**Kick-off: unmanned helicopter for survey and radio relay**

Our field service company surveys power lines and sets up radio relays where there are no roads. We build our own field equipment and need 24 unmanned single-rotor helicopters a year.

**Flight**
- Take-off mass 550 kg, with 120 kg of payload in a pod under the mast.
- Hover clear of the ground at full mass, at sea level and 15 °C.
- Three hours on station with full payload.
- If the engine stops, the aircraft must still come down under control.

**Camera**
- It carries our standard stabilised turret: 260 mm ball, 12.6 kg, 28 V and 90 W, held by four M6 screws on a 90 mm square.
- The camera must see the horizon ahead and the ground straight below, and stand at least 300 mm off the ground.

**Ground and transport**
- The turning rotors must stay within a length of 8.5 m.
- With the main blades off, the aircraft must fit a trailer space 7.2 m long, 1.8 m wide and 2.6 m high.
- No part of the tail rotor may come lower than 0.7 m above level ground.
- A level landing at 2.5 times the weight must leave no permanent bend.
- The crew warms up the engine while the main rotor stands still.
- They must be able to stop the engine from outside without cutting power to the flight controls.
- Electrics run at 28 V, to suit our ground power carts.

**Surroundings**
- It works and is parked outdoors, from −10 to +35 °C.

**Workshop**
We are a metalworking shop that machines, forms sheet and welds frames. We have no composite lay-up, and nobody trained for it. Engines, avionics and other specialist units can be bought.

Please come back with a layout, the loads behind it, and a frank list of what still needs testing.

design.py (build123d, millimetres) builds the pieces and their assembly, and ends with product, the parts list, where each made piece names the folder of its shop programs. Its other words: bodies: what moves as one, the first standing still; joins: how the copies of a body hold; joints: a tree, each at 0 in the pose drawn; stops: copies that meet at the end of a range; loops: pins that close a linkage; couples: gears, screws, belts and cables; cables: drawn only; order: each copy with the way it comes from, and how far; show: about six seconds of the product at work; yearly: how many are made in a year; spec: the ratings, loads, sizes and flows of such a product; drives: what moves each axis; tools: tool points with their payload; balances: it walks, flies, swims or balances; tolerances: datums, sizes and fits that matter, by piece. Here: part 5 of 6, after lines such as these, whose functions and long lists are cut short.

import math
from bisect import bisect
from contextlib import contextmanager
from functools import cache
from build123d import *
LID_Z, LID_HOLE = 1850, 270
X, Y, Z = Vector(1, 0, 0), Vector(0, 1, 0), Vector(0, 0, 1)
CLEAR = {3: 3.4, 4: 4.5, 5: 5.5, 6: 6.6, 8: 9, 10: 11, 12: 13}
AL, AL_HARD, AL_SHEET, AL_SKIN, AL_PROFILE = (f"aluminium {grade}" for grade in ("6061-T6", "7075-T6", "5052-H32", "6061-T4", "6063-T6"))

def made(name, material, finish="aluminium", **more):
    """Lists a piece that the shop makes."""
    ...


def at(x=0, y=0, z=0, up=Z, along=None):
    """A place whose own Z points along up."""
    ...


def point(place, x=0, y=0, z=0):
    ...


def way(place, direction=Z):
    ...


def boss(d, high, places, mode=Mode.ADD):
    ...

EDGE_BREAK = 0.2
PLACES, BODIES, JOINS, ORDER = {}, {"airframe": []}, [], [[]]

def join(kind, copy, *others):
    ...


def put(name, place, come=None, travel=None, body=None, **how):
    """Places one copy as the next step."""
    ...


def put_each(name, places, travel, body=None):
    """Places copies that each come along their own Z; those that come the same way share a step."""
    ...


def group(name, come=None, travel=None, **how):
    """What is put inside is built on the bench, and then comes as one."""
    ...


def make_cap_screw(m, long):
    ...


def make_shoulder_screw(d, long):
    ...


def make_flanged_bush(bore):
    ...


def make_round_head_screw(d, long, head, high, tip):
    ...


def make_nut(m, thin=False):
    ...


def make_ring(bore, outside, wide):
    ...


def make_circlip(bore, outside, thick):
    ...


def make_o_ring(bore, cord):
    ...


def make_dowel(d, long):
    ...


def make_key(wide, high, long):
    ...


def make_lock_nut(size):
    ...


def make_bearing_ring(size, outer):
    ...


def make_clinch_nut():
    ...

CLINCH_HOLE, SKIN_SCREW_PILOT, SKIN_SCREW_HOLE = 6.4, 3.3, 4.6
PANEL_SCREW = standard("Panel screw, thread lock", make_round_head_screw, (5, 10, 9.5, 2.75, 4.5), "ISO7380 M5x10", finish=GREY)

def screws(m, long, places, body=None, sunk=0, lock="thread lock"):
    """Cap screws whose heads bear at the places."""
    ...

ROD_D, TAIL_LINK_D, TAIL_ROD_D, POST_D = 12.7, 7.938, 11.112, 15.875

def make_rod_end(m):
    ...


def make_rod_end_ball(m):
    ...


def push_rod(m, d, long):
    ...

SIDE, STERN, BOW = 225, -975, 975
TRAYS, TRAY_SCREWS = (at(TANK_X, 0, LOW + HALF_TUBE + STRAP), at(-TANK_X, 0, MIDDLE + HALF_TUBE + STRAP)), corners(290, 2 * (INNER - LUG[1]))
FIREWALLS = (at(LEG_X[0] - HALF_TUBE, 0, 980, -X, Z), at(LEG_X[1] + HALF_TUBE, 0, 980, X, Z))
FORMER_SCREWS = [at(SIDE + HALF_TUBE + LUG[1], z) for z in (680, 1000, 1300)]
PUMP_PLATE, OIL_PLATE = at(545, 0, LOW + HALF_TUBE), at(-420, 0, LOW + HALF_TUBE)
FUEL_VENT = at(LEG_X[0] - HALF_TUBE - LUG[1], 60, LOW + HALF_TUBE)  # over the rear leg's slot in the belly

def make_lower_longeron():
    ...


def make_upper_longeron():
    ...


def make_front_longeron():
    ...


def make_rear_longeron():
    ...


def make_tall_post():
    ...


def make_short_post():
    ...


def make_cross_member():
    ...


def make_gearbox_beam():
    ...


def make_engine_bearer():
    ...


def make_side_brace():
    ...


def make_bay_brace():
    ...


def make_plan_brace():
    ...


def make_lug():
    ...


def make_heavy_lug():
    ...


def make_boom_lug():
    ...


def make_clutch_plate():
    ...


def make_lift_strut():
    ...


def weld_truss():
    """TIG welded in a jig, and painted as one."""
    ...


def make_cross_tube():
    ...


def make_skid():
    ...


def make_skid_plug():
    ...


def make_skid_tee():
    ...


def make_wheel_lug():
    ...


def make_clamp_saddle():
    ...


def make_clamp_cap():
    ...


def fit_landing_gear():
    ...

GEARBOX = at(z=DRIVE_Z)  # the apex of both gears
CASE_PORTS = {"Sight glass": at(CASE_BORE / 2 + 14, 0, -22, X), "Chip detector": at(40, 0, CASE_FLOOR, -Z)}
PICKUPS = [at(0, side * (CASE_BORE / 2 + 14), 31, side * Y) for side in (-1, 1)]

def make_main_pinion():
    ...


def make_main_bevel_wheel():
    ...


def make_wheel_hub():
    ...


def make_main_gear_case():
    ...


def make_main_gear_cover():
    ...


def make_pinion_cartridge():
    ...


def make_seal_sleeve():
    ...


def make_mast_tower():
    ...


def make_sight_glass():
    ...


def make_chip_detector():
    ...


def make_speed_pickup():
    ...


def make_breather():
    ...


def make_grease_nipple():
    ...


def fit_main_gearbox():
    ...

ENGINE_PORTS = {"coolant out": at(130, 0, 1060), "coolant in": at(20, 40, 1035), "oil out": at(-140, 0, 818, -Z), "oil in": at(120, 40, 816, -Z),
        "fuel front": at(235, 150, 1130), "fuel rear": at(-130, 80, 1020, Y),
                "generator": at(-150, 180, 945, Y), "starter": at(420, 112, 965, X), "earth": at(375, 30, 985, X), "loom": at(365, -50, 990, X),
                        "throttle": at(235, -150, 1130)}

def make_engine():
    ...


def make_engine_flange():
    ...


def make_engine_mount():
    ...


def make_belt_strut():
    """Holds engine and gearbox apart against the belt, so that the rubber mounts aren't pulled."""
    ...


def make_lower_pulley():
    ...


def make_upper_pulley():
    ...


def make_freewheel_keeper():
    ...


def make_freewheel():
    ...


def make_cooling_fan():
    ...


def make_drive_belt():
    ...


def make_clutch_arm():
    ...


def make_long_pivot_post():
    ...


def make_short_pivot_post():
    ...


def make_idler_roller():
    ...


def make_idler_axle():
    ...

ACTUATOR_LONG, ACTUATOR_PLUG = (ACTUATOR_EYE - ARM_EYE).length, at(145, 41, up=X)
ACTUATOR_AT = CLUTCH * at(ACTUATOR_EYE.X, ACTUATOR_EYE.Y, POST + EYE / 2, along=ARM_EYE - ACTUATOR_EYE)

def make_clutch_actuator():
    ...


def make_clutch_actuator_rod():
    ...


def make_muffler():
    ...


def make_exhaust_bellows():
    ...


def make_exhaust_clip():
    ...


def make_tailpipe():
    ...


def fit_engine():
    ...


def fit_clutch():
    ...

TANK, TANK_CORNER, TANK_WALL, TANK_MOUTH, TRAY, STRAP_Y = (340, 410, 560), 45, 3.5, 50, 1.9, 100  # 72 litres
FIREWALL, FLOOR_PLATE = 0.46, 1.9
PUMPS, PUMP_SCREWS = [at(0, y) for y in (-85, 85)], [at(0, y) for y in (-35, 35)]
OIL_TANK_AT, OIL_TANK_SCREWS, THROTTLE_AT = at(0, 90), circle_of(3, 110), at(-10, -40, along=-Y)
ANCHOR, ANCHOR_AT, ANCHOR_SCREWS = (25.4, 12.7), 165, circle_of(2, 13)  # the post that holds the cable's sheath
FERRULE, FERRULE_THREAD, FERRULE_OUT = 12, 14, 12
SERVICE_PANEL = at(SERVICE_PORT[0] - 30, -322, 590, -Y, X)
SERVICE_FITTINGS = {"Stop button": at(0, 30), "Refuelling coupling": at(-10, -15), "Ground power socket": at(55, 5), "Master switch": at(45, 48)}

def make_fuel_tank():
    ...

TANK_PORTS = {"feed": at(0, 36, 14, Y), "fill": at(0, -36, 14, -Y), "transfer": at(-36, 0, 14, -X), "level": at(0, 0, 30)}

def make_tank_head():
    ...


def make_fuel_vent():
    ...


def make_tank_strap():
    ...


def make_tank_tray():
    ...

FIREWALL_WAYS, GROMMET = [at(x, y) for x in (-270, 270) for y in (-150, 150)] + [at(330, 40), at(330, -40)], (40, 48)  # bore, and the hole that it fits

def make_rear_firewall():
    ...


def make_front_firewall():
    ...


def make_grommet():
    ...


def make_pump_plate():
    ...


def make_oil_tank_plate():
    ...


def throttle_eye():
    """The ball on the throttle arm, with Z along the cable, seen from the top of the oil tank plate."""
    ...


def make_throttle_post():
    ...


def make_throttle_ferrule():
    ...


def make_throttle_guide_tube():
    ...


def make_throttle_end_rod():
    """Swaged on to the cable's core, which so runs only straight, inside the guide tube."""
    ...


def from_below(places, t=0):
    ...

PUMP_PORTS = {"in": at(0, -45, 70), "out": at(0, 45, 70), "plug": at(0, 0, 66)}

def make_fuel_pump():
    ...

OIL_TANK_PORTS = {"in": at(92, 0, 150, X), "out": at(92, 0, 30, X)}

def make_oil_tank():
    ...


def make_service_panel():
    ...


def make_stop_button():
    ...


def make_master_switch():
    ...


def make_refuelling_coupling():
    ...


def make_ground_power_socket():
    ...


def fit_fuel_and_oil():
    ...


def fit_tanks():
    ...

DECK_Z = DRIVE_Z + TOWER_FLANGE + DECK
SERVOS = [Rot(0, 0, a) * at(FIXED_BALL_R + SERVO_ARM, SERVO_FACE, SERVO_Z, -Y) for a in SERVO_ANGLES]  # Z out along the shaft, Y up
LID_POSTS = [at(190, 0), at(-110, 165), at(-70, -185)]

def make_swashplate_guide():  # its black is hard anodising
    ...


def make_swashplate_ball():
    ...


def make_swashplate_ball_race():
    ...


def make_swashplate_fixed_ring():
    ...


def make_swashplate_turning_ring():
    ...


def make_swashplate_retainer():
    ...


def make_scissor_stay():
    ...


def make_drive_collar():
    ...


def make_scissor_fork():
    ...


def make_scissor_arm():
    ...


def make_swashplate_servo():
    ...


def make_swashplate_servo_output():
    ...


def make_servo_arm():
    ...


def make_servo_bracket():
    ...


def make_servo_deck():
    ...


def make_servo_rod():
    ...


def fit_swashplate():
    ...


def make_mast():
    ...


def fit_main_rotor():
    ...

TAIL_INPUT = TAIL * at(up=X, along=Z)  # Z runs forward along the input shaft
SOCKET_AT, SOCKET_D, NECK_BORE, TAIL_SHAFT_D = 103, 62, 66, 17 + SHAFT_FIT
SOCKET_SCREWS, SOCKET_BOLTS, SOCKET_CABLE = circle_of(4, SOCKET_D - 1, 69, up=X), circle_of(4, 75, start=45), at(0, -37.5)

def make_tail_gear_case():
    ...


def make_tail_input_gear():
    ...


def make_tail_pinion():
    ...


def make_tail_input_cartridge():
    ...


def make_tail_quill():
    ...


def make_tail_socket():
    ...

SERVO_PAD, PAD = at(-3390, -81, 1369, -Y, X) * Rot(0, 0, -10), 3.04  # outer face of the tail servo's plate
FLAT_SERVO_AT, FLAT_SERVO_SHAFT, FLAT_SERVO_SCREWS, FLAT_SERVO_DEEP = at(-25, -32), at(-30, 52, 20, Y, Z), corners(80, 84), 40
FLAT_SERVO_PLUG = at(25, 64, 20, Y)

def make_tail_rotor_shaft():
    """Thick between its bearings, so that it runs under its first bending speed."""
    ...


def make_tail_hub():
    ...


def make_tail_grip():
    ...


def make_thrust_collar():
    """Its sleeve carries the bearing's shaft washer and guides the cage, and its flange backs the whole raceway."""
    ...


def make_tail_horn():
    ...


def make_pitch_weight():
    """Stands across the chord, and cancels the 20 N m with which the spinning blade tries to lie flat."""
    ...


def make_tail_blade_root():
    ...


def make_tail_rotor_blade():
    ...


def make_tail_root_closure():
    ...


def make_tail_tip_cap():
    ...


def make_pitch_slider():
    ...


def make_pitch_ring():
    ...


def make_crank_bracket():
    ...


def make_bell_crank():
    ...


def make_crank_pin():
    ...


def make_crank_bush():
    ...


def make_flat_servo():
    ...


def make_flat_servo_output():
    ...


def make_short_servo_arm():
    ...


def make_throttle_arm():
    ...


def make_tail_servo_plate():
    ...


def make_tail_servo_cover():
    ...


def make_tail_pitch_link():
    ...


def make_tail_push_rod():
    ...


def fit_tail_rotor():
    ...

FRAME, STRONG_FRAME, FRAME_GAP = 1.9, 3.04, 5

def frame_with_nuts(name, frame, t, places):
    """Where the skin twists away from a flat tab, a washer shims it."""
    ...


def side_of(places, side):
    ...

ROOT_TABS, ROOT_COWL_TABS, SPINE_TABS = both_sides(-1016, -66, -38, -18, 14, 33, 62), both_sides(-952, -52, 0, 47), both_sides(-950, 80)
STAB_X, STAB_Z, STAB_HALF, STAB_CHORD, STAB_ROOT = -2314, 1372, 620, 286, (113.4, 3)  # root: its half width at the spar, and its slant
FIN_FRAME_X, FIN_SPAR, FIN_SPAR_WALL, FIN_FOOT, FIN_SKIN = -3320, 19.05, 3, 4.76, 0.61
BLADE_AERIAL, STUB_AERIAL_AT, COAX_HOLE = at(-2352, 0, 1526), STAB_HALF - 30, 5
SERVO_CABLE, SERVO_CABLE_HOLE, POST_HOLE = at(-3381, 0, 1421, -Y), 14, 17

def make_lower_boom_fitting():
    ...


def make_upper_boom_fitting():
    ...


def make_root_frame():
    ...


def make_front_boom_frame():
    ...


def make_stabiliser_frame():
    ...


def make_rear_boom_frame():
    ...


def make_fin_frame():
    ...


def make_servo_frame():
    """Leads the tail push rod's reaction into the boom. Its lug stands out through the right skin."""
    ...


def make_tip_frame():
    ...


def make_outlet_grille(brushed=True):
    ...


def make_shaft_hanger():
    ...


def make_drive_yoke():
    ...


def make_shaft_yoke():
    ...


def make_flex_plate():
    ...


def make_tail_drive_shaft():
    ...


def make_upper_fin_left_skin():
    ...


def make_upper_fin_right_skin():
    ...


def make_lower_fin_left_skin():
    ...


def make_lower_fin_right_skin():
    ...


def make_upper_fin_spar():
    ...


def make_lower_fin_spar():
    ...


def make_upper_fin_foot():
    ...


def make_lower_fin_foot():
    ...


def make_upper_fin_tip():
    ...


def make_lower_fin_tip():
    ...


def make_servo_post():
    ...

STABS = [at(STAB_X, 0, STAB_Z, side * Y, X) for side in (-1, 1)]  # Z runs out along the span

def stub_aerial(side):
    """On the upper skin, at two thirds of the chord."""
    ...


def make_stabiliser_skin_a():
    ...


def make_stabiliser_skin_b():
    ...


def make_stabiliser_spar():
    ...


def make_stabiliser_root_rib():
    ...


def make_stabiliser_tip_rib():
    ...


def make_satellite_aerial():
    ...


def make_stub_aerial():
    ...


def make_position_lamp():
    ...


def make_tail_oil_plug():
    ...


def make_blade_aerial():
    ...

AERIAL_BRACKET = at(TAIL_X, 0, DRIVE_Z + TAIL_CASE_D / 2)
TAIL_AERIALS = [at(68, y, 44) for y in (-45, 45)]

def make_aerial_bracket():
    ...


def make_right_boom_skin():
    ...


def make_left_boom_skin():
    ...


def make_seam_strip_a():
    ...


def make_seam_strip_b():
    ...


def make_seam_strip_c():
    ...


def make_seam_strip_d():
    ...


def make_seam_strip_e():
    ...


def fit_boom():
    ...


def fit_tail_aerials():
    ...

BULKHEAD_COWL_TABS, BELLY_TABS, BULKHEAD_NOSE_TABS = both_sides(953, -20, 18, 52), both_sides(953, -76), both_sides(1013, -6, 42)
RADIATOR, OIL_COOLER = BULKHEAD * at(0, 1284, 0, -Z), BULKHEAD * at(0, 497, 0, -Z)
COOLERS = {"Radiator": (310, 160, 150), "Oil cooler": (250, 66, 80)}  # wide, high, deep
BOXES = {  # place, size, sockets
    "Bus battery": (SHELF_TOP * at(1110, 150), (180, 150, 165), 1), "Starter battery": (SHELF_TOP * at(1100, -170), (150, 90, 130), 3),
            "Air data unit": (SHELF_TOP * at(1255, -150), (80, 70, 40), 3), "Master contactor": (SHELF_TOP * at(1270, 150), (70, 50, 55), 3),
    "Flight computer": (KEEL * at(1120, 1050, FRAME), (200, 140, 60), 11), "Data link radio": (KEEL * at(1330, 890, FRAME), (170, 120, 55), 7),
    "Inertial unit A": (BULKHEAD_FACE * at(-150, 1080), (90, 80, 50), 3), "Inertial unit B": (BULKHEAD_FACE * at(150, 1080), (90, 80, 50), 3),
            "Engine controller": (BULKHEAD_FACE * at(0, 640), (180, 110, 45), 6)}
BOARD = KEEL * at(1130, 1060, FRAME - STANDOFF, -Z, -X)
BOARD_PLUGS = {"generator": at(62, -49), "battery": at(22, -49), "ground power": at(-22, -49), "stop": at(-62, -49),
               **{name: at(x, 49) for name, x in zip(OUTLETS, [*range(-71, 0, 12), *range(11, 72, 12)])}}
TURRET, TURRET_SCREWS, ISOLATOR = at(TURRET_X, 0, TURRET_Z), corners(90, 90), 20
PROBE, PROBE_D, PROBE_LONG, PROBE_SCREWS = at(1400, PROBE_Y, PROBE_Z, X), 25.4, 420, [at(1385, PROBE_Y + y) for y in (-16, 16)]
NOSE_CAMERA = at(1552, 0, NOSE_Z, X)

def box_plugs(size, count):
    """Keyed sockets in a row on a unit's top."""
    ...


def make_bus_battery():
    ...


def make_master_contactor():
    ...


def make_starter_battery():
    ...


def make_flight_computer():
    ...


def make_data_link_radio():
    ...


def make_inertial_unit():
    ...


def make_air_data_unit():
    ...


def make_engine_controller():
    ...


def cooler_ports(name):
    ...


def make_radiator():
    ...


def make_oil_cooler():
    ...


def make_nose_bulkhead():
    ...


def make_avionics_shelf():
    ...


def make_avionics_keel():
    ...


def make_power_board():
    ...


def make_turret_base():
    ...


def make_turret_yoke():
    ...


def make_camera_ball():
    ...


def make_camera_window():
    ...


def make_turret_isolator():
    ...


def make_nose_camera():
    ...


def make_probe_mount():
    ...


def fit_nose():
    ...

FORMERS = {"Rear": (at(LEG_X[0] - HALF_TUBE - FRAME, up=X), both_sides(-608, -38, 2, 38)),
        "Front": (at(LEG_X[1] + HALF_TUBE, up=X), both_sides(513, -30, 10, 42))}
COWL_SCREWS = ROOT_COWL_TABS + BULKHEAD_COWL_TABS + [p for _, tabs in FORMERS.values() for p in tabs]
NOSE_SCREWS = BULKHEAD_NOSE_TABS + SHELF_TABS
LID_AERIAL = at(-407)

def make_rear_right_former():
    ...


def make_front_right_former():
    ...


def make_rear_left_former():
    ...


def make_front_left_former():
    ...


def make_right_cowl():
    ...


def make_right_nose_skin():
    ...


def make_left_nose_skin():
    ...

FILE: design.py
@made("Fairing lid", AL_SHEET, "#c9d3de paint")
def make_fairing_lid(brushed=True):
    edge = [(-600, 158), (-420, 200), (-230, 232), (0, 248), (230, 231), (415, 176), (535, 93), (576, 0)]
    with BuildPart() as part:
        with BuildSketch():
            with BuildLine():
                rim = Spline(*edge, *((x, -y) for x, y in edge[-2::-1]))
                Line(rim @ 1, rim @ 0)
            fillet(make_face().vertices(), 25)
        extrude(amount=FRAME, dir=Z)
        for d, places in ((LID_HOLE, [at()]), (CLEAR[5], LID_POSTS), (CLINCH_HOLE, [LID_AERIAL])):
            boss(d, FRAME, places, Mode.SUBTRACT)
        if brushed:
            chamfer([e for side in part.faces().filter_by(Plane.XY) for wire in side.wires() if wire.length > LID_HOLE for e in wire.edges()], EDGE_BREAK)
    return part.part


@made("Lid post", AL)
def make_lid_post():
    return push_rod(5, POST_D, LID_Z - DECK_Z)


def fit_skins():
    for station, (frame, tabs) in FORMERS.items():
        wall = FIREWALLS[station == "Front"]
        for hand, side in (("right", -1), ("left", 1)):
            with group(f"{station.lower()} {hand} former", side * Y, 30):
                frame_with_nuts(f"{station} {hand} former", frame, FRAME, side_of(tabs, side))
            screws(6, 8, [at(wall.position.X, side * p.position.X, p.position.Y, way(wall)) * Pos(0, 0, FRAME) for p in FORMER_SCREWS])
    for kind, places in (("nose skin", NOSE_SCREWS), ("cowl", COWL_SCREWS)):
        for hand, side in (("Right", -1), ("Left", 1)):
            put(f"{hand} {kind}", at(), side * Y, 480)
            put_each(PANEL_SCREW, side_of(places, side), 12)
    put_each("Satellite aerial", SPINE_TABS, 10)
    put_each("Air temperature probe", BELLY_TABS[:1], 10)
    put_each("Flat aerial", BELLY_TABS[1:], 10)
    with group("air data probe", X, 200):
        root = put("Probe root", PROBE)
        tube = join("solder", put("Probe tube", PROBE * at(z=6), X, 30), root)  # silver brazed by torch
        tip = join("solder", put("Probe tip", PROBE * at(z=6 + PROBE_LONG), X, 20), tube)
        join("solder", put("Pitot tube", PROBE * at(z=PROBE_LONG + 42), X, 30), tip)
    lid = at(z=LID_Z)
    with group("lid", Z, 420):
        sheet = put("Fairing lid", lid)
        join("press", put_each("Clinch nut", from_below([lid * LID_AERIAL]), 5)[0], sheet)
        put_each("Flat aerial", [lid * at(z=FRAME) * LID_AERIAL], 10)
    put_each(PANEL_SCREW, [lid * at(z=FRAME) * p for p in LID_POSTS], 12)


# ---------------------------------------------------------------- cables and hoses
CABLES = []
POWER, SIGNAL, COAX, HOSE = "#b03020 rubber", "grey rubber", "#8a6a40 rubber", "black rubber"


def cable(d, finish, start, *way_points, ends=("airframe", "airframe")):
    """Leaves each of its two sockets straight, and rounds the corners between them."""
    *between, end = way_points
    line = [start.position, point(start, z=4 * d), *map(Vector, between), point(end, z=4 * d), end.position]
    through = [[ends[0], start.position, way(start)]]
    for a, b, c in zip(line, line[1:], line[2:]):
        u, v = (b - a).normalized(), (c - b).normalized()
        room = min((b - a).length * (0.96 if a is line[0] else 0.48), (c - b).length * (0.96 if c is line[-1] else 0.48),
                max(10 * d * math.tan(math.radians(u.get_angle(v) / 2)), d))
        through += [["airframe", b - u * room, u], ["airframe", b + v * room, v]]
    CABLES.append({"d": d, "finish": finish, "through": [*through, [ends[1], end.position, -way(end)]]})


def loom(line, lane=0, pitch=8):
    """The points of one lane in a bundle: 0 is its core, 1 to 6 and 7 to 18 lie round it."""
    ring, turn = (0, 0) if lane == 0 else (1, lane * math.pi / 3) if lane < 7 else (2, lane * math.pi / 6)
    return [Vector(p) + Vector(0, math.cos(turn), math.sin(turn)) * ring * pitch for p in line]


def holes(*places, reach=45):
    """A line aft through holes in the frames."""
    return [(x + s * reach, y, z) for x, y, z in places for s in (1, -1)]


def socket(name, k):
    place, size, count = BOXES[name]
    return place * box_plugs(size, count)[k]


def outlet(name):
    return BOARD * BOARD_PLUGS[name] * at(z=14)


def stud(place, long=8):
    return place * at(z=-long, up=-Z)


def stub_lead(side):
    return [*((STAB_X + x, side * (STUB_AERIAL_AT - 40), STAB_Z + 2) for x in (0, -40)), stud(stub_aerial(side), 0)]


def tank_port(k, name):
    return TRAYS[k] * at(z=TRAY + TANK[2]) * TANK_PORTS[name]


def pump_port(k, name):
    return PUMP_PLATE * at(z=FLOOR_PLATE) * PUMPS[k] * PUMP_PORTS[name]


def grommet(k, lane=0, pitch=10, reach=45):
    return loom(holes((FIREWALLS[1] * FIREWALL_WAYS[k]).position, reach=reach), lane, pitch)


RIGHT_HIGH, LEFT_HIGH = (holes((BOW, s * 290, 1000), (493, s * 312, 1200),
        (-589, s * 312, 1200)) + [(-740, s * 250, 1456)] + holes((STERN, s * 100, 1490)) for s in (-1, 1))
RIGHT_LOW, LEFT_LOW = (holes((BOW, s * 290, 820), (493, s * 312, z)) for s, z in ((-1, 790), (1, 900)))
RIGHT_BOOM, LEFT_BOOM = ([(-1160, s * 60, 1420), *holes((-1950, s * 40, 1385), (-2300, s * 40, 1425), (-2850, s * 20, 1405),
        (FIN_FRAME_X, s * 34, 1448), reach=25)] for s in (-1, 1))
TIP_HOLE = holes((TAIL_INPUT * at(z=SOCKET_AT + 10) * SOCKET_CABLE).position, reach=30)


def lay_power():
    cable(8, POWER, outlet("battery"), (1120, 110, 1005), (1262, 150, 990), socket("Master contactor", 1))
    cable(8, POWER, socket("Bus battery", 0), (1246, 150, 969), socket("Master contactor", 0))
    cable(4, POWER, socket("Master contactor", 2), (1300, 70, 1030), (1300, -110, 1030), (1130, -255, 960), *loom(RIGHT_LOW, 3, 10),
            (215, -275, 790), (0, -170, 720), stud(SERVICE_PANEL * SERVICE_FITTINGS["Master switch"], 32))
    cable(8, POWER, outlet("generator"), (1050, 230, 945), *loom(LEFT_LOW, 1), (-5, 300, 945), ENGINE_PORTS["generator"])
    cable(10, POWER, socket("Starter battery", 0), (1090, -95, 935), (1100, -40, 855), (1100, 35, 855), (985, 65, 835), *loom(LEFT_LOW, 4),
            ENGINE_PORTS["starter"])
    cable(10, POWER, socket("Starter battery", 1), (1110, -90, 935), (1119, -40, 866), (1119, 35, 866), (1130, 65, 950), (1120, 250, 950),
            *loom(LEFT_LOW, 11), (430, 250, 895),
          (425, 85, 955), ENGINE_PORTS["earth"])
    cable(8, POWER, outlet("ground power"), (1110, 50, 925), (1088, 35, 880), (1088, -35, 880), (1005, -130, 860), *loom(RIGHT_LOW, 1, 10), (215, -275, 700),
          stud(SERVICE_PANEL * SERVICE_FITTINGS["Ground power socket"], 32))
    cable(5, POWER, outlet("stop"), (1150, 40, 950), (1104, 25, 890), (1104, -25, 890), (1115, -215, 910), *loom(RIGHT_LOW, 2, 10),
            stud(SERVICE_PANEL * SERVICE_FITTINGS["Stop button"], 32))
    cable(6, POWER, outlet("servo 1"), (995, 340, 1080), *loom(LEFT_HIGH[:4], 1), (-45, 200, 1760), stud(SERVOS[0] * at(y=18), 74))
    cable(6, POWER, outlet("servo 2"), (1040, 280, 1005), *loom(LEFT_HIGH[:4], 6), (420, 295, 1115), (340, 215, 1270), (175, 55, 1580),
            (-15, -115, 1765), stud(SERVOS[1] * at(y=18), 74))
    cable(6, POWER, outlet("servo 3"), (1050, 115, 1070), *loom(LEFT_HIGH[:4], 2), stud(SERVOS[2] * at(y=18), 74))
    cable(5, POWER, outlet("tail servo"), (1045, 265, 1060), *loom(LEFT_HIGH + LEFT_BOOM), point(SERVO_CABLE), SERVO_PAD * FLAT_SERVO_AT * FLAT_SERVO_PLUG)
    cable(5, POWER, outlet("clutch"), (1050, 200, 1010), *loom(LEFT_HIGH[:4], 3), (-370, 300, 1225), (-400, 30, 1240), ACTUATOR_AT * ACTUATOR_PLUG,
            ends=("airframe", "clutch actuator"))
    cable(5, POWER, outlet("throttle servo"), (1065, 215, 1015), *loom(LEFT_HIGH[:4], 4), (-400, 308, 1193), (-322, -45, 610),
            OIL_PLATE * at(z=FLOOR_PLATE) * THROTTLE_AT * FLAT_SERVO_PLUG)
    cable(5, POWER, outlet("flight computer"), (1160, 40, 1185), (1140, -80, 1180), socket("Flight computer", 5))
    cable(5, POWER, outlet("data link radio"), (1235, 45, 1085), (1350, -80, 940), socket("Data link radio", 6))
    cable(5, POWER, outlet("starter battery"), (1180, 45, 1075), (1270, 5, 1030), (1250, -40, 1010), socket("Starter battery", 2))
    cable(6, POWER, outlet("turret"), (1250, 90, 800), (1250, 90, 704), TURRET * at(-65, 0, 190, -X))
    cable(6, POWER, outlet("engine controller"), (1180, 90, 1080), (1238, 80, 800), (1238, 80, 720), socket("Engine controller", 5))
    cable(5, POWER, outlet("fans"), (1045, 285, 1035), *loom(LEFT_HIGH[:2], 15), (780, 100, 1245), RADIATOR * at(65, 0, COOLERS["Radiator"][2] + 30))
    cable(10, SIGNAL, socket("Engine controller", 4), (1072, -270, 720), (1072, -270, 811), (1130, -275, 910), (1060, -210, 925),
            *loom(RIGHT_LOW, 5, 10), (405, -290, 900), (440, -170, 1010),
          ENGINE_PORTS["loom"])
    cable(4, POWER, socket("Engine controller", 0), (1048, -280, 740), (1048, -280, 803), *loom(RIGHT_LOW[:2], 8, 10), (605, -205, 705), pump_port(0, "plug"))
    cable(4, POWER, socket("Engine controller", 1), (1060, -205, 715), (1056, -286, 740), (1056, -286, 810), *loom(RIGHT_LOW[:2], 7, 10),
            (595, -205, 720), (570, 0, 685),
          pump_port(1, "plug"))


def lay_signals():
    cable(4, SIGNAL, socket("Flight computer", 10), socket("Data link radio", 5))
    cable(4, SIGNAL, socket("Flight computer", 9), (1385, -85, 860), stud(NOSE_CAMERA, 10))
    cable(4, SIGNAL, socket("Flight computer", 8), socket("Air data unit", 1))
    cable(4, SIGNAL, socket("Flight computer", 0), (1050, -100, 1055), socket("Inertial unit A", 2))
    cable(4, SIGNAL, socket("Flight computer", 1), (1055, -75, 1175), (1055, 10, 1185), socket("Inertial unit B", 0))
    cable(4, SIGNAL, socket("Flight computer", 2), (1010, -190, 1020), *loom(RIGHT_HIGH[:4], 13, 6), (145, -255, 1425), GEARBOX * PICKUPS[0] * at(z=22))
    cable(4, SIGNAL, socket("Flight computer", 3), *loom(RIGHT_HIGH[:4], 12, 6), (455, -220, 1235), (75, 165, 1490), GEARBOX * PICKUPS[1] * at(z=22))
    cable(4, SIGNAL, socket("Flight computer", 4), (1040, -255, 1000), *loom(RIGHT_HIGH[:4], 11, 6), GEARBOX * CASE_PORTS["Chip detector"] * at(z=24))
    cable(4, SIGNAL, socket("Engine controller", 2), (1048, -260, 740), (1048, -260, 790), (1060, -235, 1010), (1010, -230, 1080),
            *loom(RIGHT_HIGH[:2], 14, 6), (940, -215, 1145),
          tank_port(0, "level"))
    cable(4, SIGNAL, socket("Engine controller", 3), (1055, -160, 720), (1056, -254, 740), (1056, -254, 790), (1075, -290, 945),
            *loom(RIGHT_HIGH[:7], 15, 6), (-550, -310, 1270),
          (-665, -135, 1395), (-680, -55, 1395), tank_port(1, "level"))
    cable(3, SIGNAL, socket("Air data unit", 0), (1180, -225, 820), (1066, -254, 790), (1066, -254, 740), (1050, -195, 640), (1000, -130, 590),
            (955, -130, 590), (910, -140, 450),
          stud(BELLY_TABS[0]))
    cable(3, POWER, socket("Flight computer", 6), (1085, -225, 1000), *loom(RIGHT_HIGH + RIGHT_BOOM[:5], 4, 6), (-2350, -45, 1375),
            (STAB_X - 45, -2, STAB_Z - 2), (STAB_X, -2, STAB_Z - 2),
          stud(STABS[0] * at(z=STAB_HALF)))
    cable(3, POWER, socket("Flight computer", 7), (1055, -250, 1030), *loom(RIGHT_HIGH + RIGHT_BOOM[:5], 5, 6), (-2365, -5, 1380),
            (STAB_X - 45, 2, STAB_Z - 2), (STAB_X, 2, STAB_Z - 2),
          stud(STABS[1] * at(z=STAB_HALF)))


def lay_aerial_leads():
    cable(3, COAX, socket("Inertial unit A", 0), (1040, -320, 1025), *loom(RIGHT_HIGH[:7], 2, 6), (-555, -270, 1295), (-805, -125, 1485), stud(SPINE_TABS[0]))
    cable(3, COAX, socket("Inertial unit B", 2), (1045, 290, 1015), *loom(LEFT_HIGH[:7], 13), (-590, 325, 1240), (-735, 160, 1440), stud(SPINE_TABS[1]))
    cable(3, COAX, socket("Inertial unit A", 1), (1045, -260, 1030), *loom(RIGHT_HIGH + RIGHT_BOOM), (-3650, -30, 1495), (-3715, -30, 1505),
            *loom(TIP_HOLE, 3, 1.8), (-3795, -35, 1520),
          stud(AERIAL_BRACKET * TAIL_AERIALS[0]))
    cable(3, COAX, socket("Inertial unit B", 1), (1055, 295, 1005), *loom(LEFT_HIGH, 12), *loom(LEFT_BOOM, 1, 6), (-3460, 25, 1485),
            *loom(TIP_HOLE, 6, 1.8), (-3785, 25, 1530),
          stud(AERIAL_BRACKET * TAIL_AERIALS[1]))
    cable(3, COAX, socket("Data link radio", 0), (1165, -190, 1005), (1025, -280, 1065), *loom(RIGHT_HIGH[:4], 16, 6), (385, -340, 1260), (120, -270, 1400),
          stud(at(z=LID_Z + FRAME) * LID_AERIAL))
    cable(3, COAX, socket("Data link radio", 1), (1205, -215, 860), (1066, -286, 790), (1066, -286, 740), (1065, -205, 660), (1030, 100, 600),
            (1000, 130, 590), (955, 130, 590),
          (910, 135, 450), stud(BELLY_TABS[1]))
    cable(3, COAX, socket("Data link radio", 2), (1275, -120, 910), (1030, -230, 1030), *loom(RIGHT_HIGH + RIGHT_BOOM[:5], 1, 6), (-2340, -20, 1495),
            stud(BLADE_AERIAL, 12))
    cable(3, COAX, socket("Data link radio", 3), (1075, -300, 935), *loom(RIGHT_HIGH + RIGHT_BOOM[:5], 3, 6), (-2345, -45, 1410),
            (STAB_X - 35, -2, STAB_Z + 2), (STAB_X, -2, STAB_Z + 2),
          *stub_lead(-1))
    cable(3, COAX, socket("Data link radio", 4), (1335, -95, 890), (1035, -275, 1030), *loom(RIGHT_HIGH + RIGHT_BOOM[:5], 6, 6), (-2345, 25, 1400),
            (STAB_X - 35, 2, STAB_Z + 2),
          (STAB_X, 2, STAB_Z + 2), *stub_lead(1))


def lay_hoses():
    radiator, cooler = ([place * p for p in cooler_ports(name)] for place, name in zip((RADIATOR, OIL_COOLER), COOLERS))
    oil_tank = {name: OIL_PLATE * at(z=FLOOR_PLATE) * OIL_TANK_AT * p for name, p in OIL_TANK_PORTS.items()}
    cable(20, HOSE, radiator[0], *grommet(3, reach=70), ENGINE_PORTS["coolant out"])
    cable(20, HOSE, radiator[1], *grommet(2, reach=70), ENGINE_PORTS["coolant in"])
    cable(14, HOSE, ENGINE_PORTS["oil out"], oil_tank["in"])
    cable(14, HOSE, cooler[0], (490, -65, 460), (40, 40, 565), oil_tank["out"])
    cable(14, HOSE, cooler[1], (355, 110, 450), ENGINE_PORTS["oil in"])
    cable(10, HOSE, tank_port(0, "feed"), (595, 65, 1140), (575, 55, 1050), pump_port(1, "in"))
    cable(10, HOSE, pump_port(1, "out"), *grommet(4, 1), (260, 130, 1215), ENGINE_PORTS["fuel front"])
    cable(10, HOSE, pump_port(0, "in"), (560, -90, 790), (560, 250, 790), *holes((493, 312, 790)), (-100, 330, 800), *holes((-589, 330, 1088)),
            (-745, 220, 1370), tank_port(1, "feed"))
    cable(10, HOSE, pump_port(0, "out"), (540, 60, 700), *grommet(0), (455, 170, 1000), (400, 120, 1190), (-100, 140, 1190),
            ENGINE_PORTS["fuel rear"])
    cable(12, HOSE, tank_port(0, "fill"), (690, -75, 1200), *grommet(5), (-80, -150, 935), stud(SERVICE_PANEL * SERVICE_FITTINGS["Refuelling coupling"], 32))
    cable(12, HOSE, tank_port(0, "transfer"), (650, 80, 1160), *holes((493, 312, 1100), (-589, 312, 1100)), (-675, 270, 1310), (-780, -65, 1560),
            tank_port(1, "fill"))
    cable(8, HOSE, tank_port(1, "transfer"), (-835, 205, 1370), (-800, 270, 1200), (-680, 270, 720), FUEL_VENT * at(z=25))
    cable(4, "clear", socket("Air data unit", 2), (1310, -140, 825), stud(PROBE, 24))
    sheath = OIL_PLATE * at(z=FLOOR_PLATE) * throttle_eye() * at(z=ANCHOR_AT + FERRULE_OUT)
    cable(4, "steel", sheath, point(sheath, z=75), (100, -195, 1135), ENGINE_PORTS["throttle"])


# ---------------------------------------------------------------- the whole, in the order in which it is built
weld_truss()
fit_landing_gear()
fit_fuel_and_oil()
fit_engine()
fit_main_gearbox()
fit_clutch()
fit_tanks()
fit_swashplate()
fit_boom()
fit_tail_rotor()
fit_tail_aerials()
fit_nose()
fit_skins()
fit_main_rotor()
lay_hoses()
lay_power()
lay_signals()
lay_aerial_leads()

if __name__ == "__main__":
    assembly = Compound(children=[
        *[place * make_lower_longeron() for place in PLACES["Lower longeron"]],  # Lower longeron
        *[place * make_tall_post() for place in PLACES["Tall post"]],  # Tall post
        *[place * make_upper_longeron() for place in PLACES["Upper longeron"]],  # Upper longeron
        *[place * make_front_longeron() for place in PLACES["Front longeron"]],  # Front longeron
        *[place * make_rear_longeron() for place in PLACES["Rear longeron"]],  # Rear longeron
        *[place * make_short_post() for place in PLACES["Short post"]],  # Short post
        *[place * make_side_brace() for place in PLACES["Side brace"]],  # Side brace
        *[place * make_bay_brace() for place in PLACES["Bay brace"]],  # Bay brace
        *[place * make_cross_member() for place in PLACES["Cross member"]],  # Cross member
        *[place * make_gearbox_beam() for place in PLACES["Gearbox beam"]],  # Gearbox beam
        *[place * make_engine_bearer() for place in PLACES["Engine bearer"]],  # Engine bearer
        *[place * make_plan_brace() for place in PLACES["Plan brace"]],  # Plan brace
        *[place * make_clutch_plate() for place in PLACES["Clutch plate"]],  # Clutch plate
        *[place * make_heavy_lug() for place in PLACES["Heavy lug"]],  # Heavy lug
        *[place * make_lug() for place in PLACES["Lug"]],  # Lug
        *[place * make_clamp_saddle() for place in PLACES["Clamp saddle"]],  # Clamp saddle
        *[place * make_boom_lug() for place in PLACES["Boom lug"]],  # Boom lug
        *[place * make_cross_tube() for place in PLACES["Cross tube"]],  # Cross tube
        *[place * make_clamp_cap() for place in PLACES["Clamp cap"]],  # Clamp cap
        *[place * make_cap_screw(10, 50) for place in PLACES["Screw M10x50, thread lock"]],  # Screw M10x50, thread lock
        *[place * make_skid() for place in PLACES["Skid"]],  # Skid
        *[place * make_skid_tee() for place in PLACES["Skid tee"]],  # Skid tee
        *[place * make_wheel_lug() for place in PLACES["Wheel lug"]],  # Wheel lug
        *[place * make_skid_plug() for place in PLACES["Skid plug"]],  # Skid plug
        *[place * make_cap_screw(8, 70) for place in PLACES["Screw M8x70, thread lock"]],  # Screw M8x70, thread lock
        *[place * make_nut(8) for place in PLACES["Locking nut M8"]],  # Locking nut M8
        *[place * make_oil_tank_plate() for place in PLACES["Oil tank plate"]],  # Oil tank plate
        *[place * make_oil_tank() for place in PLACES["Oil tank"]],  # Oil tank
        *[place * make_cap_screw(5, 10) for place in PLACES["Screw M5x10, thread lock"]],  # Screw M5x10, thread lock
        *[place * make_flat_servo() for place in PLACES["Flat servo"]],  # Flat servo
        *[place * make_flat_servo_output() for place in PLACES["Flat servo output"]],  # Flat servo output
        *[place * make_throttle_arm() for place in PLACES["Throttle arm"]],  # Throttle arm
        *[place * make_cap_screw(4, 12) for place in PLACES["Screw M4x12, thread lock"]],  # Screw M4x12, thread lock
        *[place * make_throttle_post() for place in PLACES["Throttle post"]],  # Throttle post
        *[place * make_throttle_ferrule() for place in PLACES["Throttle ferrule"]],  # Throttle ferrule
        *[place * make_throttle_guide_tube() for place in PLACES["Throttle guide tube"]],  # Throttle guide tube
        *[place * make_throttle_end_rod() for place in PLACES["Throttle end rod"]],  # Throttle end rod
        *[place * make_pump_plate() for place in PLACES["Pump plate"]],  # Pump plate
        *[place * make_fuel_pump() for place in PLACES["Fuel pump"]],  # Fuel pump
        *[place * make_cap_screw(6, 8) for place in PLACES["Screw M6x8, thread lock"]],  # Screw M6x8, thread lock
        *[place * make_service_panel() for place in PLACES["Service panel"]],  # Service panel
        *[place * make_stop_button() for place in PLACES["Stop button"]],  # Stop button
        *[place * make_ring(22, 29, 4) for place in PLACES["Panel nut"]],  # Panel nut
        *[place * make_refuelling_coupling() for place in PLACES["Refuelling coupling"]],  # Refuelling coupling
        *[place * make_ground_power_socket() for place in PLACES["Ground power socket"]],  # Ground power socket
        *[place * make_master_switch() for place in PLACES["Master switch"]],  # Master switch
        *[place * make_muffler() for place in PLACES["Muffler"]],  # Muffler
        *[place * make_tailpipe() for place in PLACES["Tailpipe"]],  # Tailpipe
        *[place * make_cap_screw(6, 10) for place in PLACES["Screw M6x10, thread lock"]],  # Screw M6x10, thread lock
        *[place * make_exhaust_bellows() for place in PLACES["Exhaust bellows"]],  # Exhaust bellows
        *[place * make_engine_mount() for place in PLACES["Engine mount"]],  # Engine mount
        *[place * make_engine() for place in PLACES["Engine"]],  # Engine
        *[place * make_engine_flange() for place in PLACES["Engine flange"]],  # Engine flange
        *[place * make_cap_screw(10, 25) for place in PLACES["Screw M10x25, thread lock"]],  # Screw M10x25, thread lock
        *[place * make_exhaust_clip() for place in PLACES["Exhaust clip"]],  # Exhaust clip
        *[place * make_lift_strut() for place in PLACES["Lift strut"]],  # Lift strut
        *[place * make_cap_screw(10, 12) for place in PLACES["Screw M10x12, thread lock"]],  # Screw M10x12, thread lock
        *[place * make_belt_strut() for place in PLACES["Belt strut"]],  # Belt strut
        *[place * make_rod_end(10) for place in PLACES["Rod end M10"]],  # Rod end M10
        *[place * make_rod_end_ball(10) for place in PLACES["Rod end ball M10"]],  # Rod end ball M10
        *[place * make_nut(10, True) for place in PLACES["Thin nut M10"]],  # Thin nut M10
        *[place * make_cap_screw(10, 30) for place in PLACES["Screw M10x30, thread lock"]],  # Screw M10x30, thread lock
        *[place * make_lower_pulley() for place in PLACES["Lower pulley"]],  # Lower pulley
        *[place * make_cap_screw(8, 25) for place in PLACES["Screw M8x25, thread lock"]],  # Screw M8x25, thread lock
        *[place * make_main_gear_case() for place in PLACES["Main gear case"]],  # Main gear case
        *[place * make_wheel_hub() for place in PLACES["Wheel hub"]],  # Wheel hub
        *[place * make_mast() for place in PLACES["Mast"]],  # Mast
        *[place * make_dowel(12, 70) for place in PLACES["Dowel 12x70"]],  # Dowel 12x70
        *[place * make_main_bevel_wheel() for place in PLACES["Main bevel wheel"]],  # Main bevel wheel
        *[place * make_cap_screw(8, 20) for place in PLACES["Screw M8x20, thread lock"]],  # Screw M8x20, thread lock
        *[place * make_bearing_ring("32012", False) for place in PLACES["Bearing 32012 inner ring"]],  # Bearing 32012 inner ring
        *[place * make_bearing_ring("32012", True) for place in PLACES["Bearing 32012 outer ring"]],  # Bearing 32012 outer ring
        *[place * make_main_gear_cover() for place in PLACES["Main gear cover"]],  # Main gear cover
        *[place * make_lock_nut("KM12") for place in PLACES["Lock nut KM12"]],  # Lock nut KM12
        *[place * make_mast_tower() for place in PLACES["Mast tower"]],  # Mast tower
        *[place * make_ring(50, 72, 8) for place in PLACES["Lip seal 50"]],  # Lip seal 50
        *[place * make_bearing_ring("61910", False) for place in PLACES["Bearing 61910 inner ring"]],  # Bearing 61910 inner ring
        *[place * make_bearing_ring("61910", True) for place in PLACES["Bearing 61910 outer ring"]],  # Bearing 61910 outer ring
        *[place * make_o_ring(237, 3) for place in PLACES["O-ring 237"]],  # O-ring 237
        *[place * make_main_pinion() for place in PLACES["Main pinion"]],  # Main pinion
        *[place * make_bearing_ring("33207", False) for place in PLACES["Bearing 33207 inner ring"]],  # Bearing 33207 inner ring
        *[place * make_bearing_ring("33207", True) for place in PLACES["Bearing 33207 outer ring"]],  # Bearing 33207 outer ring
        *[place * make_bearing_ring("32007", False) for place in PLACES["Bearing 32007 inner ring"]],  # Bearing 32007 inner ring
        *[place * make_bearing_ring("32007", True) for place in PLACES["Bearing 32007 outer ring"]],  # Bearing 32007 outer ring
        *[place * make_pinion_cartridge() for place in PLACES["Pinion cartridge"]],  # Pinion cartridge
        *[place * make_seal_sleeve() for place in PLACES["Seal sleeve"]],  # Seal sleeve
        *[place * make_ring(45, 62, 8) for place in PLACES["Lip seal 45"]],  # Lip seal 45
        *[place * make_key(10, 6, 45) for place in PLACES["Key 10x45"]],  # Key 10x45
        *[place * make_o_ring(78, 2) for place in PLACES["O-ring 78"]],  # O-ring 78
        *[place * make_cap_screw(6, 20) for place in PLACES["Screw M6x20, thread lock"]],  # Screw M6x20, thread lock
        *[place * make_sight_glass() for place in PLACES["Sight glass"]],  # Sight glass
        *[place * make_chip_detector() for place in PLACES["Chip detector"]],  # Chip detector
        *[place * make_breather() for place in PLACES["Breather"]],  # Breather
        *[place * make_grease_nipple() for place in PLACES["Grease nipple"]],  # Grease nipple

        *[place * make_speed_pickup() for place in PLACES["Speed pickup"]],  # Speed pickup
        *[place * make_upper_pulley() for place in PLACES["Upper pulley"]],  # Upper pulley
        *[place * make_key(8, 7, 50) for place in PLACES["Key 8x50"]],  # Key 8x50
        *[place * make_freewheel() for place in PLACES["Freewheel"]],  # Freewheel
        *[place * make_freewheel_keeper() for place in PLACES["Freewheel keeper"]],  # Freewheel keeper
        *[place * make_cap_screw(5, 16) for place in PLACES["Screw M5x16, thread lock"]],  # Screw M5x16, thread lock
        *[place * make_lock_nut("KM7") for place in PLACES["Lock nut KM7"]],  # Lock nut KM7
        *[place * make_drive_belt() for place in PLACES["Drive belt"]],  # Drive belt
        *[place * make_cooling_fan() for place in PLACES["Cooling fan"]],  # Cooling fan
        *[place * make_cap_screw(5, 12) for place in PLACES["Screw M5x12, thread lock"]],  # Screw M5x12, thread lock
        *[place * make_clutch_arm() for place in PLACES["Clutch arm"]],  # Clutch arm
        *[place * make_idler_axle() for place in PLACES["Idler axle"]],  # Idler axle
        *[place * make_bearing_ring("6003", False) for place in PLACES["Bearing 6003 inner ring"]],  # Bearing 6003 inner ring
        *[place * make_bearing_ring("6003", True) for place in PLACES["Bearing 6003 outer ring"]],  # Bearing 6003 outer ring
        *[place * make_idler_roller() for place in PLACES["Idler roller"]],  # Idler roller
        *[place * make_circlip(16.2, 22, 1) for place in PLACES["Circlip 17"]],  # Circlip 17
        *[place * make_short_pivot_post() for place in PLACES["Short pivot post"]],  # Short pivot post
        *[place * make_clutch_actuator() for place in PLACES["Clutch actuator"]],  # Clutch actuator
        *[place * make_clutch_actuator_rod() for place in PLACES["Clutch actuator rod"]],  # Clutch actuator rod
        *[place * make_ring(10.5, 30, 2.5) for place in PLACES["Large washer M10"]],  # Large washer M10
        *[place * make_cap_screw(10, 45) for place in PLACES["Screw M10x45, thread lock"]],  # Screw M10x45, thread lock
        *[place * make_long_pivot_post() for place in PLACES["Long pivot post"]],  # Long pivot post
        *[place * make_cap_screw(10, 75) for place in PLACES["Screw M10x75, thread lock"]],  # Screw M10x75, thread lock
        *[place * make_rear_firewall() for place in PLACES["Rear firewall"]],  # Rear firewall
        *[place * make_front_firewall() for place in PLACES["Front firewall"]],  # Front firewall
        *[place * make_grommet() for place in PLACES["Grommet"]],  # Grommet
        *[place * make_fuel_vent() for place in PLACES["Fuel vent"]],  # Fuel vent
        *[place * make_tank_tray() for place in PLACES["Tank tray"]],  # Tank tray
        *[place * make_fuel_tank() for place in PLACES["Fuel tank"]],  # Fuel tank
        *[place * make_tank_head() for place in PLACES["Tank head"]],  # Tank head
        *[place * make_tank_strap() for place in PLACES["Tank strap"]],  # Tank strap
        *[place * make_servo_deck() for place in PLACES["Servo deck"]],  # Servo deck
        *[place * make_lid_post() for place in PLACES["Lid post"]],  # Lid post
        *[place * make_servo_bracket() for place in PLACES["Servo bracket"]],  # Servo bracket
        *[place * make_nut(6) for place in PLACES["Locking nut M6"]],  # Locking nut M6
        *[place * make_cap_screw(6, 25) for place in PLACES["Screw M6x25, thread lock"]],  # Screw M6x25, thread lock
        *[place * make_swashplate_servo() for place in PLACES["Swashplate servo"]],  # Swashplate servo
        *[place * make_swashplate_servo_output() for place in PLACES["Swashplate servo output"]],  # Swashplate servo output
        *[place * make_servo_arm() for place in PLACES["Servo arm"]],  # Servo arm
        *[place * make_scissor_stay() for place in PLACES["Scissor stay"]],  # Scissor stay
        *[place * make_swashplate_guide() for place in PLACES["Swashplate guide"]],  # Swashplate guide
        *[place * make_swashplate_fixed_ring() for place in PLACES["Swashplate fixed ring"]],  # Swashplate fixed ring
        *[place * make_swashplate_ball_race() for place in PLACES["Swashplate ball race"]],  # Swashplate ball race
        *[place * make_swashplate_ball() for place in PLACES["Swashplate ball"]],  # Swashplate ball
        *[place * make_swashplate_turning_ring() for place in PLACES["Swashplate turning ring"]],  # Swashplate turning ring
        *[place * make_bearing_ring("61819", False) for place in PLACES["Bearing 61819 inner ring"]],  # Bearing 61819 inner ring
        *[place * make_bearing_ring("61819", True) for place in PLACES["Bearing 61819 outer ring"]],  # Bearing 61819 outer ring
        *[place * make_swashplate_retainer() for place in PLACES["Swashplate retainer"]],  # Swashplate retainer
        *[place * make_circlip(91.5, 104, 3) for place in PLACES["Circlip 95"]],  # Circlip 95
        *[place * make_circlip(78, 88.5, 3) for place in PLACES["Circlip 85"]],  # Circlip 85
        *[place * make_servo_rod() for place in PLACES["Servo rod"]],  # Servo rod
        *[place * make_rod_end(8) for place in PLACES["Rod end M8"]],  # Rod end M8
        *[place * make_rod_end_ball(8) for place in PLACES["Rod end ball M8"]],  # Rod end ball M8
        *[place * make_nut(8, True) for place in PLACES["Thin nut M8"]],  # Thin nut M8
        *[place * make_cap_screw(8, 30) for place in PLACES["Screw M8x30, thread lock"]],  # Screw M8x30, thread lock
        *[place * make_scissor_fork() for place in PLACES["Scissor fork"]],  # Scissor fork
        *[place * make_cap_screw(6, 35) for place in PLACES["Screw M6x35, thread lock"]],  # Screw M6x35, thread lock
        *[place * make_scissor_arm() for place in PLACES["Scissor arm"]],  # Scissor arm
        *[place * make_drive_collar() for place in PLACES["Drive collar"]],  # Drive collar
        *[place * make_dowel(6, 80) for place in PLACES["Dowel 6x80"]],  # Dowel 6x80
        *[place * make_tail_drive_shaft() for place in PLACES["Tail drive shaft"]],  # Tail drive shaft
        *[place * make_root_frame() for place in PLACES["Root frame"]],  # Root frame
        *[place * make_clinch_nut() for place in PLACES["Clinch nut"]],  # Clinch nut
        *[place * make_ring(5.3, 10, 1) for place in PLACES["Washer M5"]],  # Washer M5
        *[place * make_shaft_hanger() for place in PLACES["Shaft hanger"]],  # Shaft hanger
        *[place * make_bearing_ring("R16", False) for place in PLACES["Bearing R16 inner ring"]],  # Bearing R16 inner ring
        *[place * make_bearing_ring("R16", True) for place in PLACES["Bearing R16 outer ring"]],  # Bearing R16 outer ring
        *[place * make_lower_boom_fitting() for place in PLACES["Lower boom fitting"]],  # Lower boom fitting
        *[place * make_upper_boom_fitting() for place in PLACES["Upper boom fitting"]],  # Upper boom fitting
        *[place * make_front_boom_frame() for place in PLACES["Front boom frame"]],  # Front boom frame
        *[place * make_stabiliser_frame() for place in PLACES["Stabiliser frame"]],  # Stabiliser frame
        *[place * make_rear_boom_frame() for place in PLACES["Rear boom frame"]],  # Rear boom frame
        *[place * make_fin_frame() for place in PLACES["Fin frame"]],  # Fin frame
        *[place * make_servo_frame() for place in PLACES["Servo frame"]],  # Servo frame
        *[place * make_shaft_yoke() for place in PLACES["Shaft yoke"]],  # Shaft yoke
        *[place * make_flex_plate() for place in PLACES["Flex plate"]],  # Flex plate
        *[place * make_drive_yoke() for place in PLACES["Drive yoke"]],  # Drive yoke
        *[place * make_cap_screw(5, 35) for place in PLACES["Screw M5x35, thread lock"]],  # Screw M5x35, thread lock
        *[place * make_nut(5) for place in PLACES["Locking nut M5"]],  # Locking nut M5
        *[place * make_tip_frame() for place in PLACES["Tip frame"]],  # Tip frame
        *[place * make_tail_socket() for place in PLACES["Tail socket"]],  # Tail socket
        *[place * make_cap_screw(5, 18) for place in PLACES["Screw M5x18, thread lock"]],  # Screw M5x18, thread lock
        *[place * make_stabiliser_spar() for place in PLACES["Stabiliser spar"]],  # Stabiliser spar
        *[place * make_cap_screw(6, 14) for place in PLACES["Screw M6x14, thread lock"]],  # Screw M6x14, thread lock
        *[place * make_lower_fin_foot() for place in PLACES["Lower fin foot"]],  # Lower fin foot
        *[place * make_lower_fin_spar() for place in PLACES["Lower fin spar"]],  # Lower fin spar
        *[place * make_lower_fin_left_skin() for place in PLACES["Lower fin left skin"]],  # Lower fin left skin
        *[place * make_lower_fin_right_skin() for place in PLACES["Lower fin right skin"]],  # Lower fin right skin
        *[place * make_lower_fin_tip() for place in PLACES["Lower fin tip"]],  # Lower fin tip
        *[place * make_upper_fin_foot() for place in PLACES["Upper fin foot"]],  # Upper fin foot
        *[place * make_upper_fin_spar() for place in PLACES["Upper fin spar"]],  # Upper fin spar
        *[place * make_upper_fin_left_skin() for place in PLACES["Upper fin left skin"]],  # Upper fin left skin
        *[place * make_upper_fin_right_skin() for place in PLACES["Upper fin right skin"]],  # Upper fin right skin
        *[place * make_upper_fin_tip() for place in PLACES["Upper fin tip"]],  # Upper fin tip
        *[place * make_outlet_grille() for place in PLACES["Outlet grille"]],  # Outlet grille
        *[place * make_right_boom_skin() for place in PLACES["Right boom skin"]],  # Right boom skin
        *[place * make_round_head_screw(4.2, 9.5, 8, 3.5, 0.8) for place in PLACES["Skin screw"]],  # Skin screw
        *[place * make_round_head_screw(5, 10, 9.5, 2.75, 4.5) for place in PLACES["Panel screw, thread lock"]],  # Panel screw, thread lock
        *[place * make_left_boom_skin() for place in PLACES["Left boom skin"]],  # Left boom skin
        *[place * make_seam_strip_a() for place in PLACES["Seam strip A"]],  # Seam strip A
        *[place * make_seam_strip_b() for place in PLACES["Seam strip B"]],  # Seam strip B
        *[place * make_seam_strip_c() for place in PLACES["Seam strip C"]],  # Seam strip C
        *[place * make_seam_strip_d() for place in PLACES["Seam strip D"]],  # Seam strip D
        *[place * make_seam_strip_e() for place in PLACES["Seam strip E"]],  # Seam strip E
        *[place * make_stabiliser_root_rib() for place in PLACES["Stabiliser root rib"]],  # Stabiliser root rib
        *[place * make_stabiliser_skin_a() for place in PLACES["Stabiliser skin A"]],  # Stabiliser skin A
        *[place * make_stabiliser_skin_b() for place in PLACES["Stabiliser skin B"]],  # Stabiliser skin B
        *[place * make_stabiliser_tip_rib() for place in PLACES["Stabiliser tip rib"]],  # Stabiliser tip rib
        *[place * make_position_lamp() for place in PLACES["Position lamp"]],  # Position lamp
        *[place * make_stub_aerial() for place in PLACES["Stub aerial"]],  # Stub aerial
        *[place * make_blade_aerial() for place in PLACES["Blade aerial"]],  # Blade aerial
        *[place * make_cap_screw(5, 12) for place in PLACES["Screw M5x12, nylon patch"]],  # Screw M5x12, nylon patch
        *[place * make_servo_post() for place in PLACES["Servo post"]],  # Servo post
        *[place * make_tail_servo_plate() for place in PLACES["Tail servo plate"]],  # Tail servo plate
        *[place * make_short_servo_arm() for place in PLACES["Short servo arm"]],  # Short servo arm
        *[place * make_cap_screw(6, 90) for place in PLACES["Screw M6x90, thread lock"]],  # Screw M6x90, thread lock
        *[place * make_tail_gear_case() for place in PLACES["Tail gear case"]],  # Tail gear case
        *[place * make_bearing_ring("6002", False) for place in PLACES["Bearing 6002 inner ring"]],  # Bearing 6002 inner ring
        *[place * make_bearing_ring("6002", True) for place in PLACES["Bearing 6002 outer ring"]],  # Bearing 6002 outer ring
        *[place * make_tail_rotor_shaft() for place in PLACES["Tail rotor shaft"]],  # Tail rotor shaft
        *[place * make_tail_pinion() for place in PLACES["Tail pinion"]],  # Tail pinion
        *[place * make_dowel(5, 30) for place in PLACES["Spring pin 5x30"]],  # Spring pin 5x30
        *[place * make_tail_quill() for place in PLACES["Tail quill"]],  # Tail quill
        *[place * make_ring(17, 35, 7) for place in PLACES["Lip seal 17"]],  # Lip seal 17
        *[place * make_cap_screw(5, 14) for place in PLACES["Screw M5x14, thread lock"]],  # Screw M5x14, thread lock
        *[place * make_tail_input_gear() for place in PLACES["Tail input gear"]],  # Tail input gear
        *[place * make_bearing_ring("6303", False) for place in PLACES["Bearing 6303 inner ring"]],  # Bearing 6303 inner ring
        *[place * make_bearing_ring("6303", True) for place in PLACES["Bearing 6303 outer ring"]],  # Bearing 6303 outer ring
        *[place * make_tail_input_cartridge() for place in PLACES["Tail input cartridge"]],  # Tail input cartridge
        *[place * make_tail_oil_plug() for place in PLACES["Tail oil plug"]],  # Tail oil plug
        *[place * make_key(5, 5, 56) for place in PLACES["Key 5x56"]],  # Key 5x56
        *[place * make_pitch_slider() for place in PLACES["Pitch slider"]],  # Pitch slider
        *[place * make_bearing_ring("61805", False) for place in PLACES["Bearing 61805 inner ring"]],  # Bearing 61805 inner ring
        *[place * make_bearing_ring("61805", True) for place in PLACES["Bearing 61805 outer ring"]],  # Bearing 61805 outer ring
        *[place * make_pitch_ring() for place in PLACES["Pitch ring"]],  # Pitch ring
        *[place * make_circlip(31.8, 39, 1.5) for place in PLACES["Circlip 37"]],  # Circlip 37
        *[place * make_circlip(23.9, 30, 1.2) for place in PLACES["Circlip 25"]],  # Circlip 25
        *[place * make_crank_bracket() for place in PLACES["Crank bracket"]],  # Crank bracket
        *[place * make_crank_bush() for place in PLACES["Crank bush"]],  # Crank bush
        *[place * make_bell_crank() for place in PLACES["Bell crank"]],  # Bell crank
        *[place * make_crank_pin() for place in PLACES["Crank pin"]],  # Crank pin
        *[place * make_ring(10.1, 16, 0.9) for place in PLACES["Crank washer"]],  # Crank washer
        *[place * make_tail_hub() for place in PLACES["Tail hub"]],  # Tail hub
        *[place * make_flanged_bush(8) for place in PLACES["Tail teeter bush"]],  # Tail teeter bush
        *[place * make_shoulder_screw(8, 40) for place in PLACES["Shoulder screw 8x40"]],  # Shoulder screw 8x40
        *[place * make_ring(8, 14, 1.5) for place in PLACES["Shim washer 8"]],  # Shim washer 8
        *[place * make_tail_grip() for place in PLACES["Tail grip"]],  # Tail grip
        *[place * make_ring(25, 28, 20) for place in PLACES["Tail grip bush"]],  # Tail grip bush
        *[place * make_pitch_weight() for place in PLACES["Pitch weight"]],  # Pitch weight
        *[place * make_ring(32, 51.9, 11.75) for place in PLACES["Bearing 81206 housing washer with rollers"]],  # Bearing 81206 housing washer with rollers
        *[place * make_ring(30, 51.8, 4.25) for place in PLACES["Bearing 81206 shaft washer"]],  # Bearing 81206 shaft washer
        *[place * make_thrust_collar() for place in PLACES["Thrust collar"]],  # Thrust collar
        *[place * make_nut(20) for place in PLACES["Locking nut M20x1.5"]],  # Locking nut M20x1.5
        *[place * make_tail_rotor_blade() for place in PLACES["Tail rotor blade"]],  # Tail rotor blade
        *[place * make_tail_blade_root() for place in PLACES["Tail blade root"]],  # Tail blade root
        *[place * make_tail_tip_cap() for place in PLACES["Tail tip cap"]],  # Tail tip cap
        *[place * make_tail_root_closure() for place in PLACES["Tail root closure"]],  # Tail root closure
        *[place * make_tail_horn() for place in PLACES["Tail horn"]],  # Tail horn
        *[place * make_tail_pitch_link() for place in PLACES["Tail pitch link"]],  # Tail pitch link
        *[place * make_rod_end(5) for place in PLACES["Rod end M5"]],  # Rod end M5
        *[place * make_rod_end_ball(5) for place in PLACES["Rod end ball M5"]],  # Rod end ball M5
        *[place * make_nut(5, True) for place in PLACES["Thin nut M5"]],  # Thin nut M5
        *[place * make_cap_screw(5, 20) for place in PLACES["Screw M5x20, thread lock"]],  # Screw M5x20, thread lock
        *[place * make_cap_screw(5, 25) for place in PLACES["Screw M5x25, thread lock"]],  # Screw M5x25, thread lock
        *[place * make_tail_push_rod() for place in PLACES["Tail push rod"]],  # Tail push rod
        *[place * make_tail_servo_cover() for place in PLACES["Tail servo cover"]],  # Tail servo cover
        *[place * make_cap_screw(5, 10) for place in PLACES["Screw M5x10, nylon patch"]],  # Screw M5x10, nylon patch
        *[place * make_aerial_bracket() for place in PLACES["Aerial bracket"]],  # Aerial bracket
        *[place * make_satellite_aerial() for place in PLACES["Satellite aerial"]],  # Satellite aerial
        *[place * make_nose_bulkhead() for place in PLACES["Nose bulkhead"]],  # Nose bulkhead
        *[place * make_radiator() for place in PLACES["Radiator"]],  # Radiator
        *[place * make_oil_cooler() for place in PLACES["Oil cooler"]],  # Oil cooler
        *[place * make_inertial_unit() for place in PLACES["Inertial unit"]],  # Inertial unit
        *[place * make_engine_controller() for place in PLACES["Engine controller"]],  # Engine controller
        *[place * make_avionics_shelf() for place in PLACES["Avionics shelf"]],  # Avionics shelf
        *[place * make_nose_camera() for place in PLACES["Nose camera"]],  # Nose camera
        *[place * make_turret_isolator() for place in PLACES["Turret isolator"]],  # Turret isolator
        *[place * make_avionics_keel() for place in PLACES["Avionics keel"]],  # Avionics keel
        *[place * make_ring(3, 4.2, 14) for place in PLACES["Standoff"]],  # Standoff
        *[place * make_flight_computer() for place in PLACES["Flight computer"]],  # Flight computer
        *[place * make_data_link_radio() for place in PLACES["Data link radio"]],  # Data link radio
        *[place * make_air_data_unit() for place in PLACES["Air data unit"]],  # Air data unit
        *[place * make_master_contactor() for place in PLACES["Master contactor"]],  # Master contactor
        *[place * make_power_board() for place in PLACES["Power board"]],  # Power board
        *[place * make_cap_screw(3, 8) for place in PLACES["Screw M3x8, thread lock"]],  # Screw M3x8, thread lock
        *[place * make_probe_mount() for place in PLACES["Probe mount"]],  # Probe mount
        *[place * make_bus_battery() for place in PLACES["Bus battery"]],  # Bus battery
        *[place * make_starter_battery() for place in PLACES["Starter battery"]],  # Starter battery
        *[place * make_turret_base() for place in PLACES["Turret base"]],  # Turret base
        *[place * make_turret_yoke() for place in PLACES["Turret yoke"]],  # Turret yoke
        *[place * make_camera_ball() for place in PLACES["Camera ball"]],  # Camera ball
        *[place * make_camera_window() for place in PLACES["Camera window"]],  # Camera window
        *[place * make_rear_right_former() for place in PLACES["Rear right former"]],  # Rear right former
        *[place * make_rear_left_former() for place in PLACES["Rear left former"]],  # Rear left former
        *[place * make_front_right_former() for place in PLACES["Front right former"]],  # Front right former
        *[place * make_front_left_former() for place in PLACES["Front left former"]],  # Front left former
        *[place * make_right_nose_skin() for place in PLACES["Right nose skin"]],  # Right nose skin
        *[place * make_left_nose_skin() for place in PLACES["Left nose skin"]],  # Left nose skin
        *[place * make_right_cowl() for place in PLACES["Right cowl"]],  # Right cowl
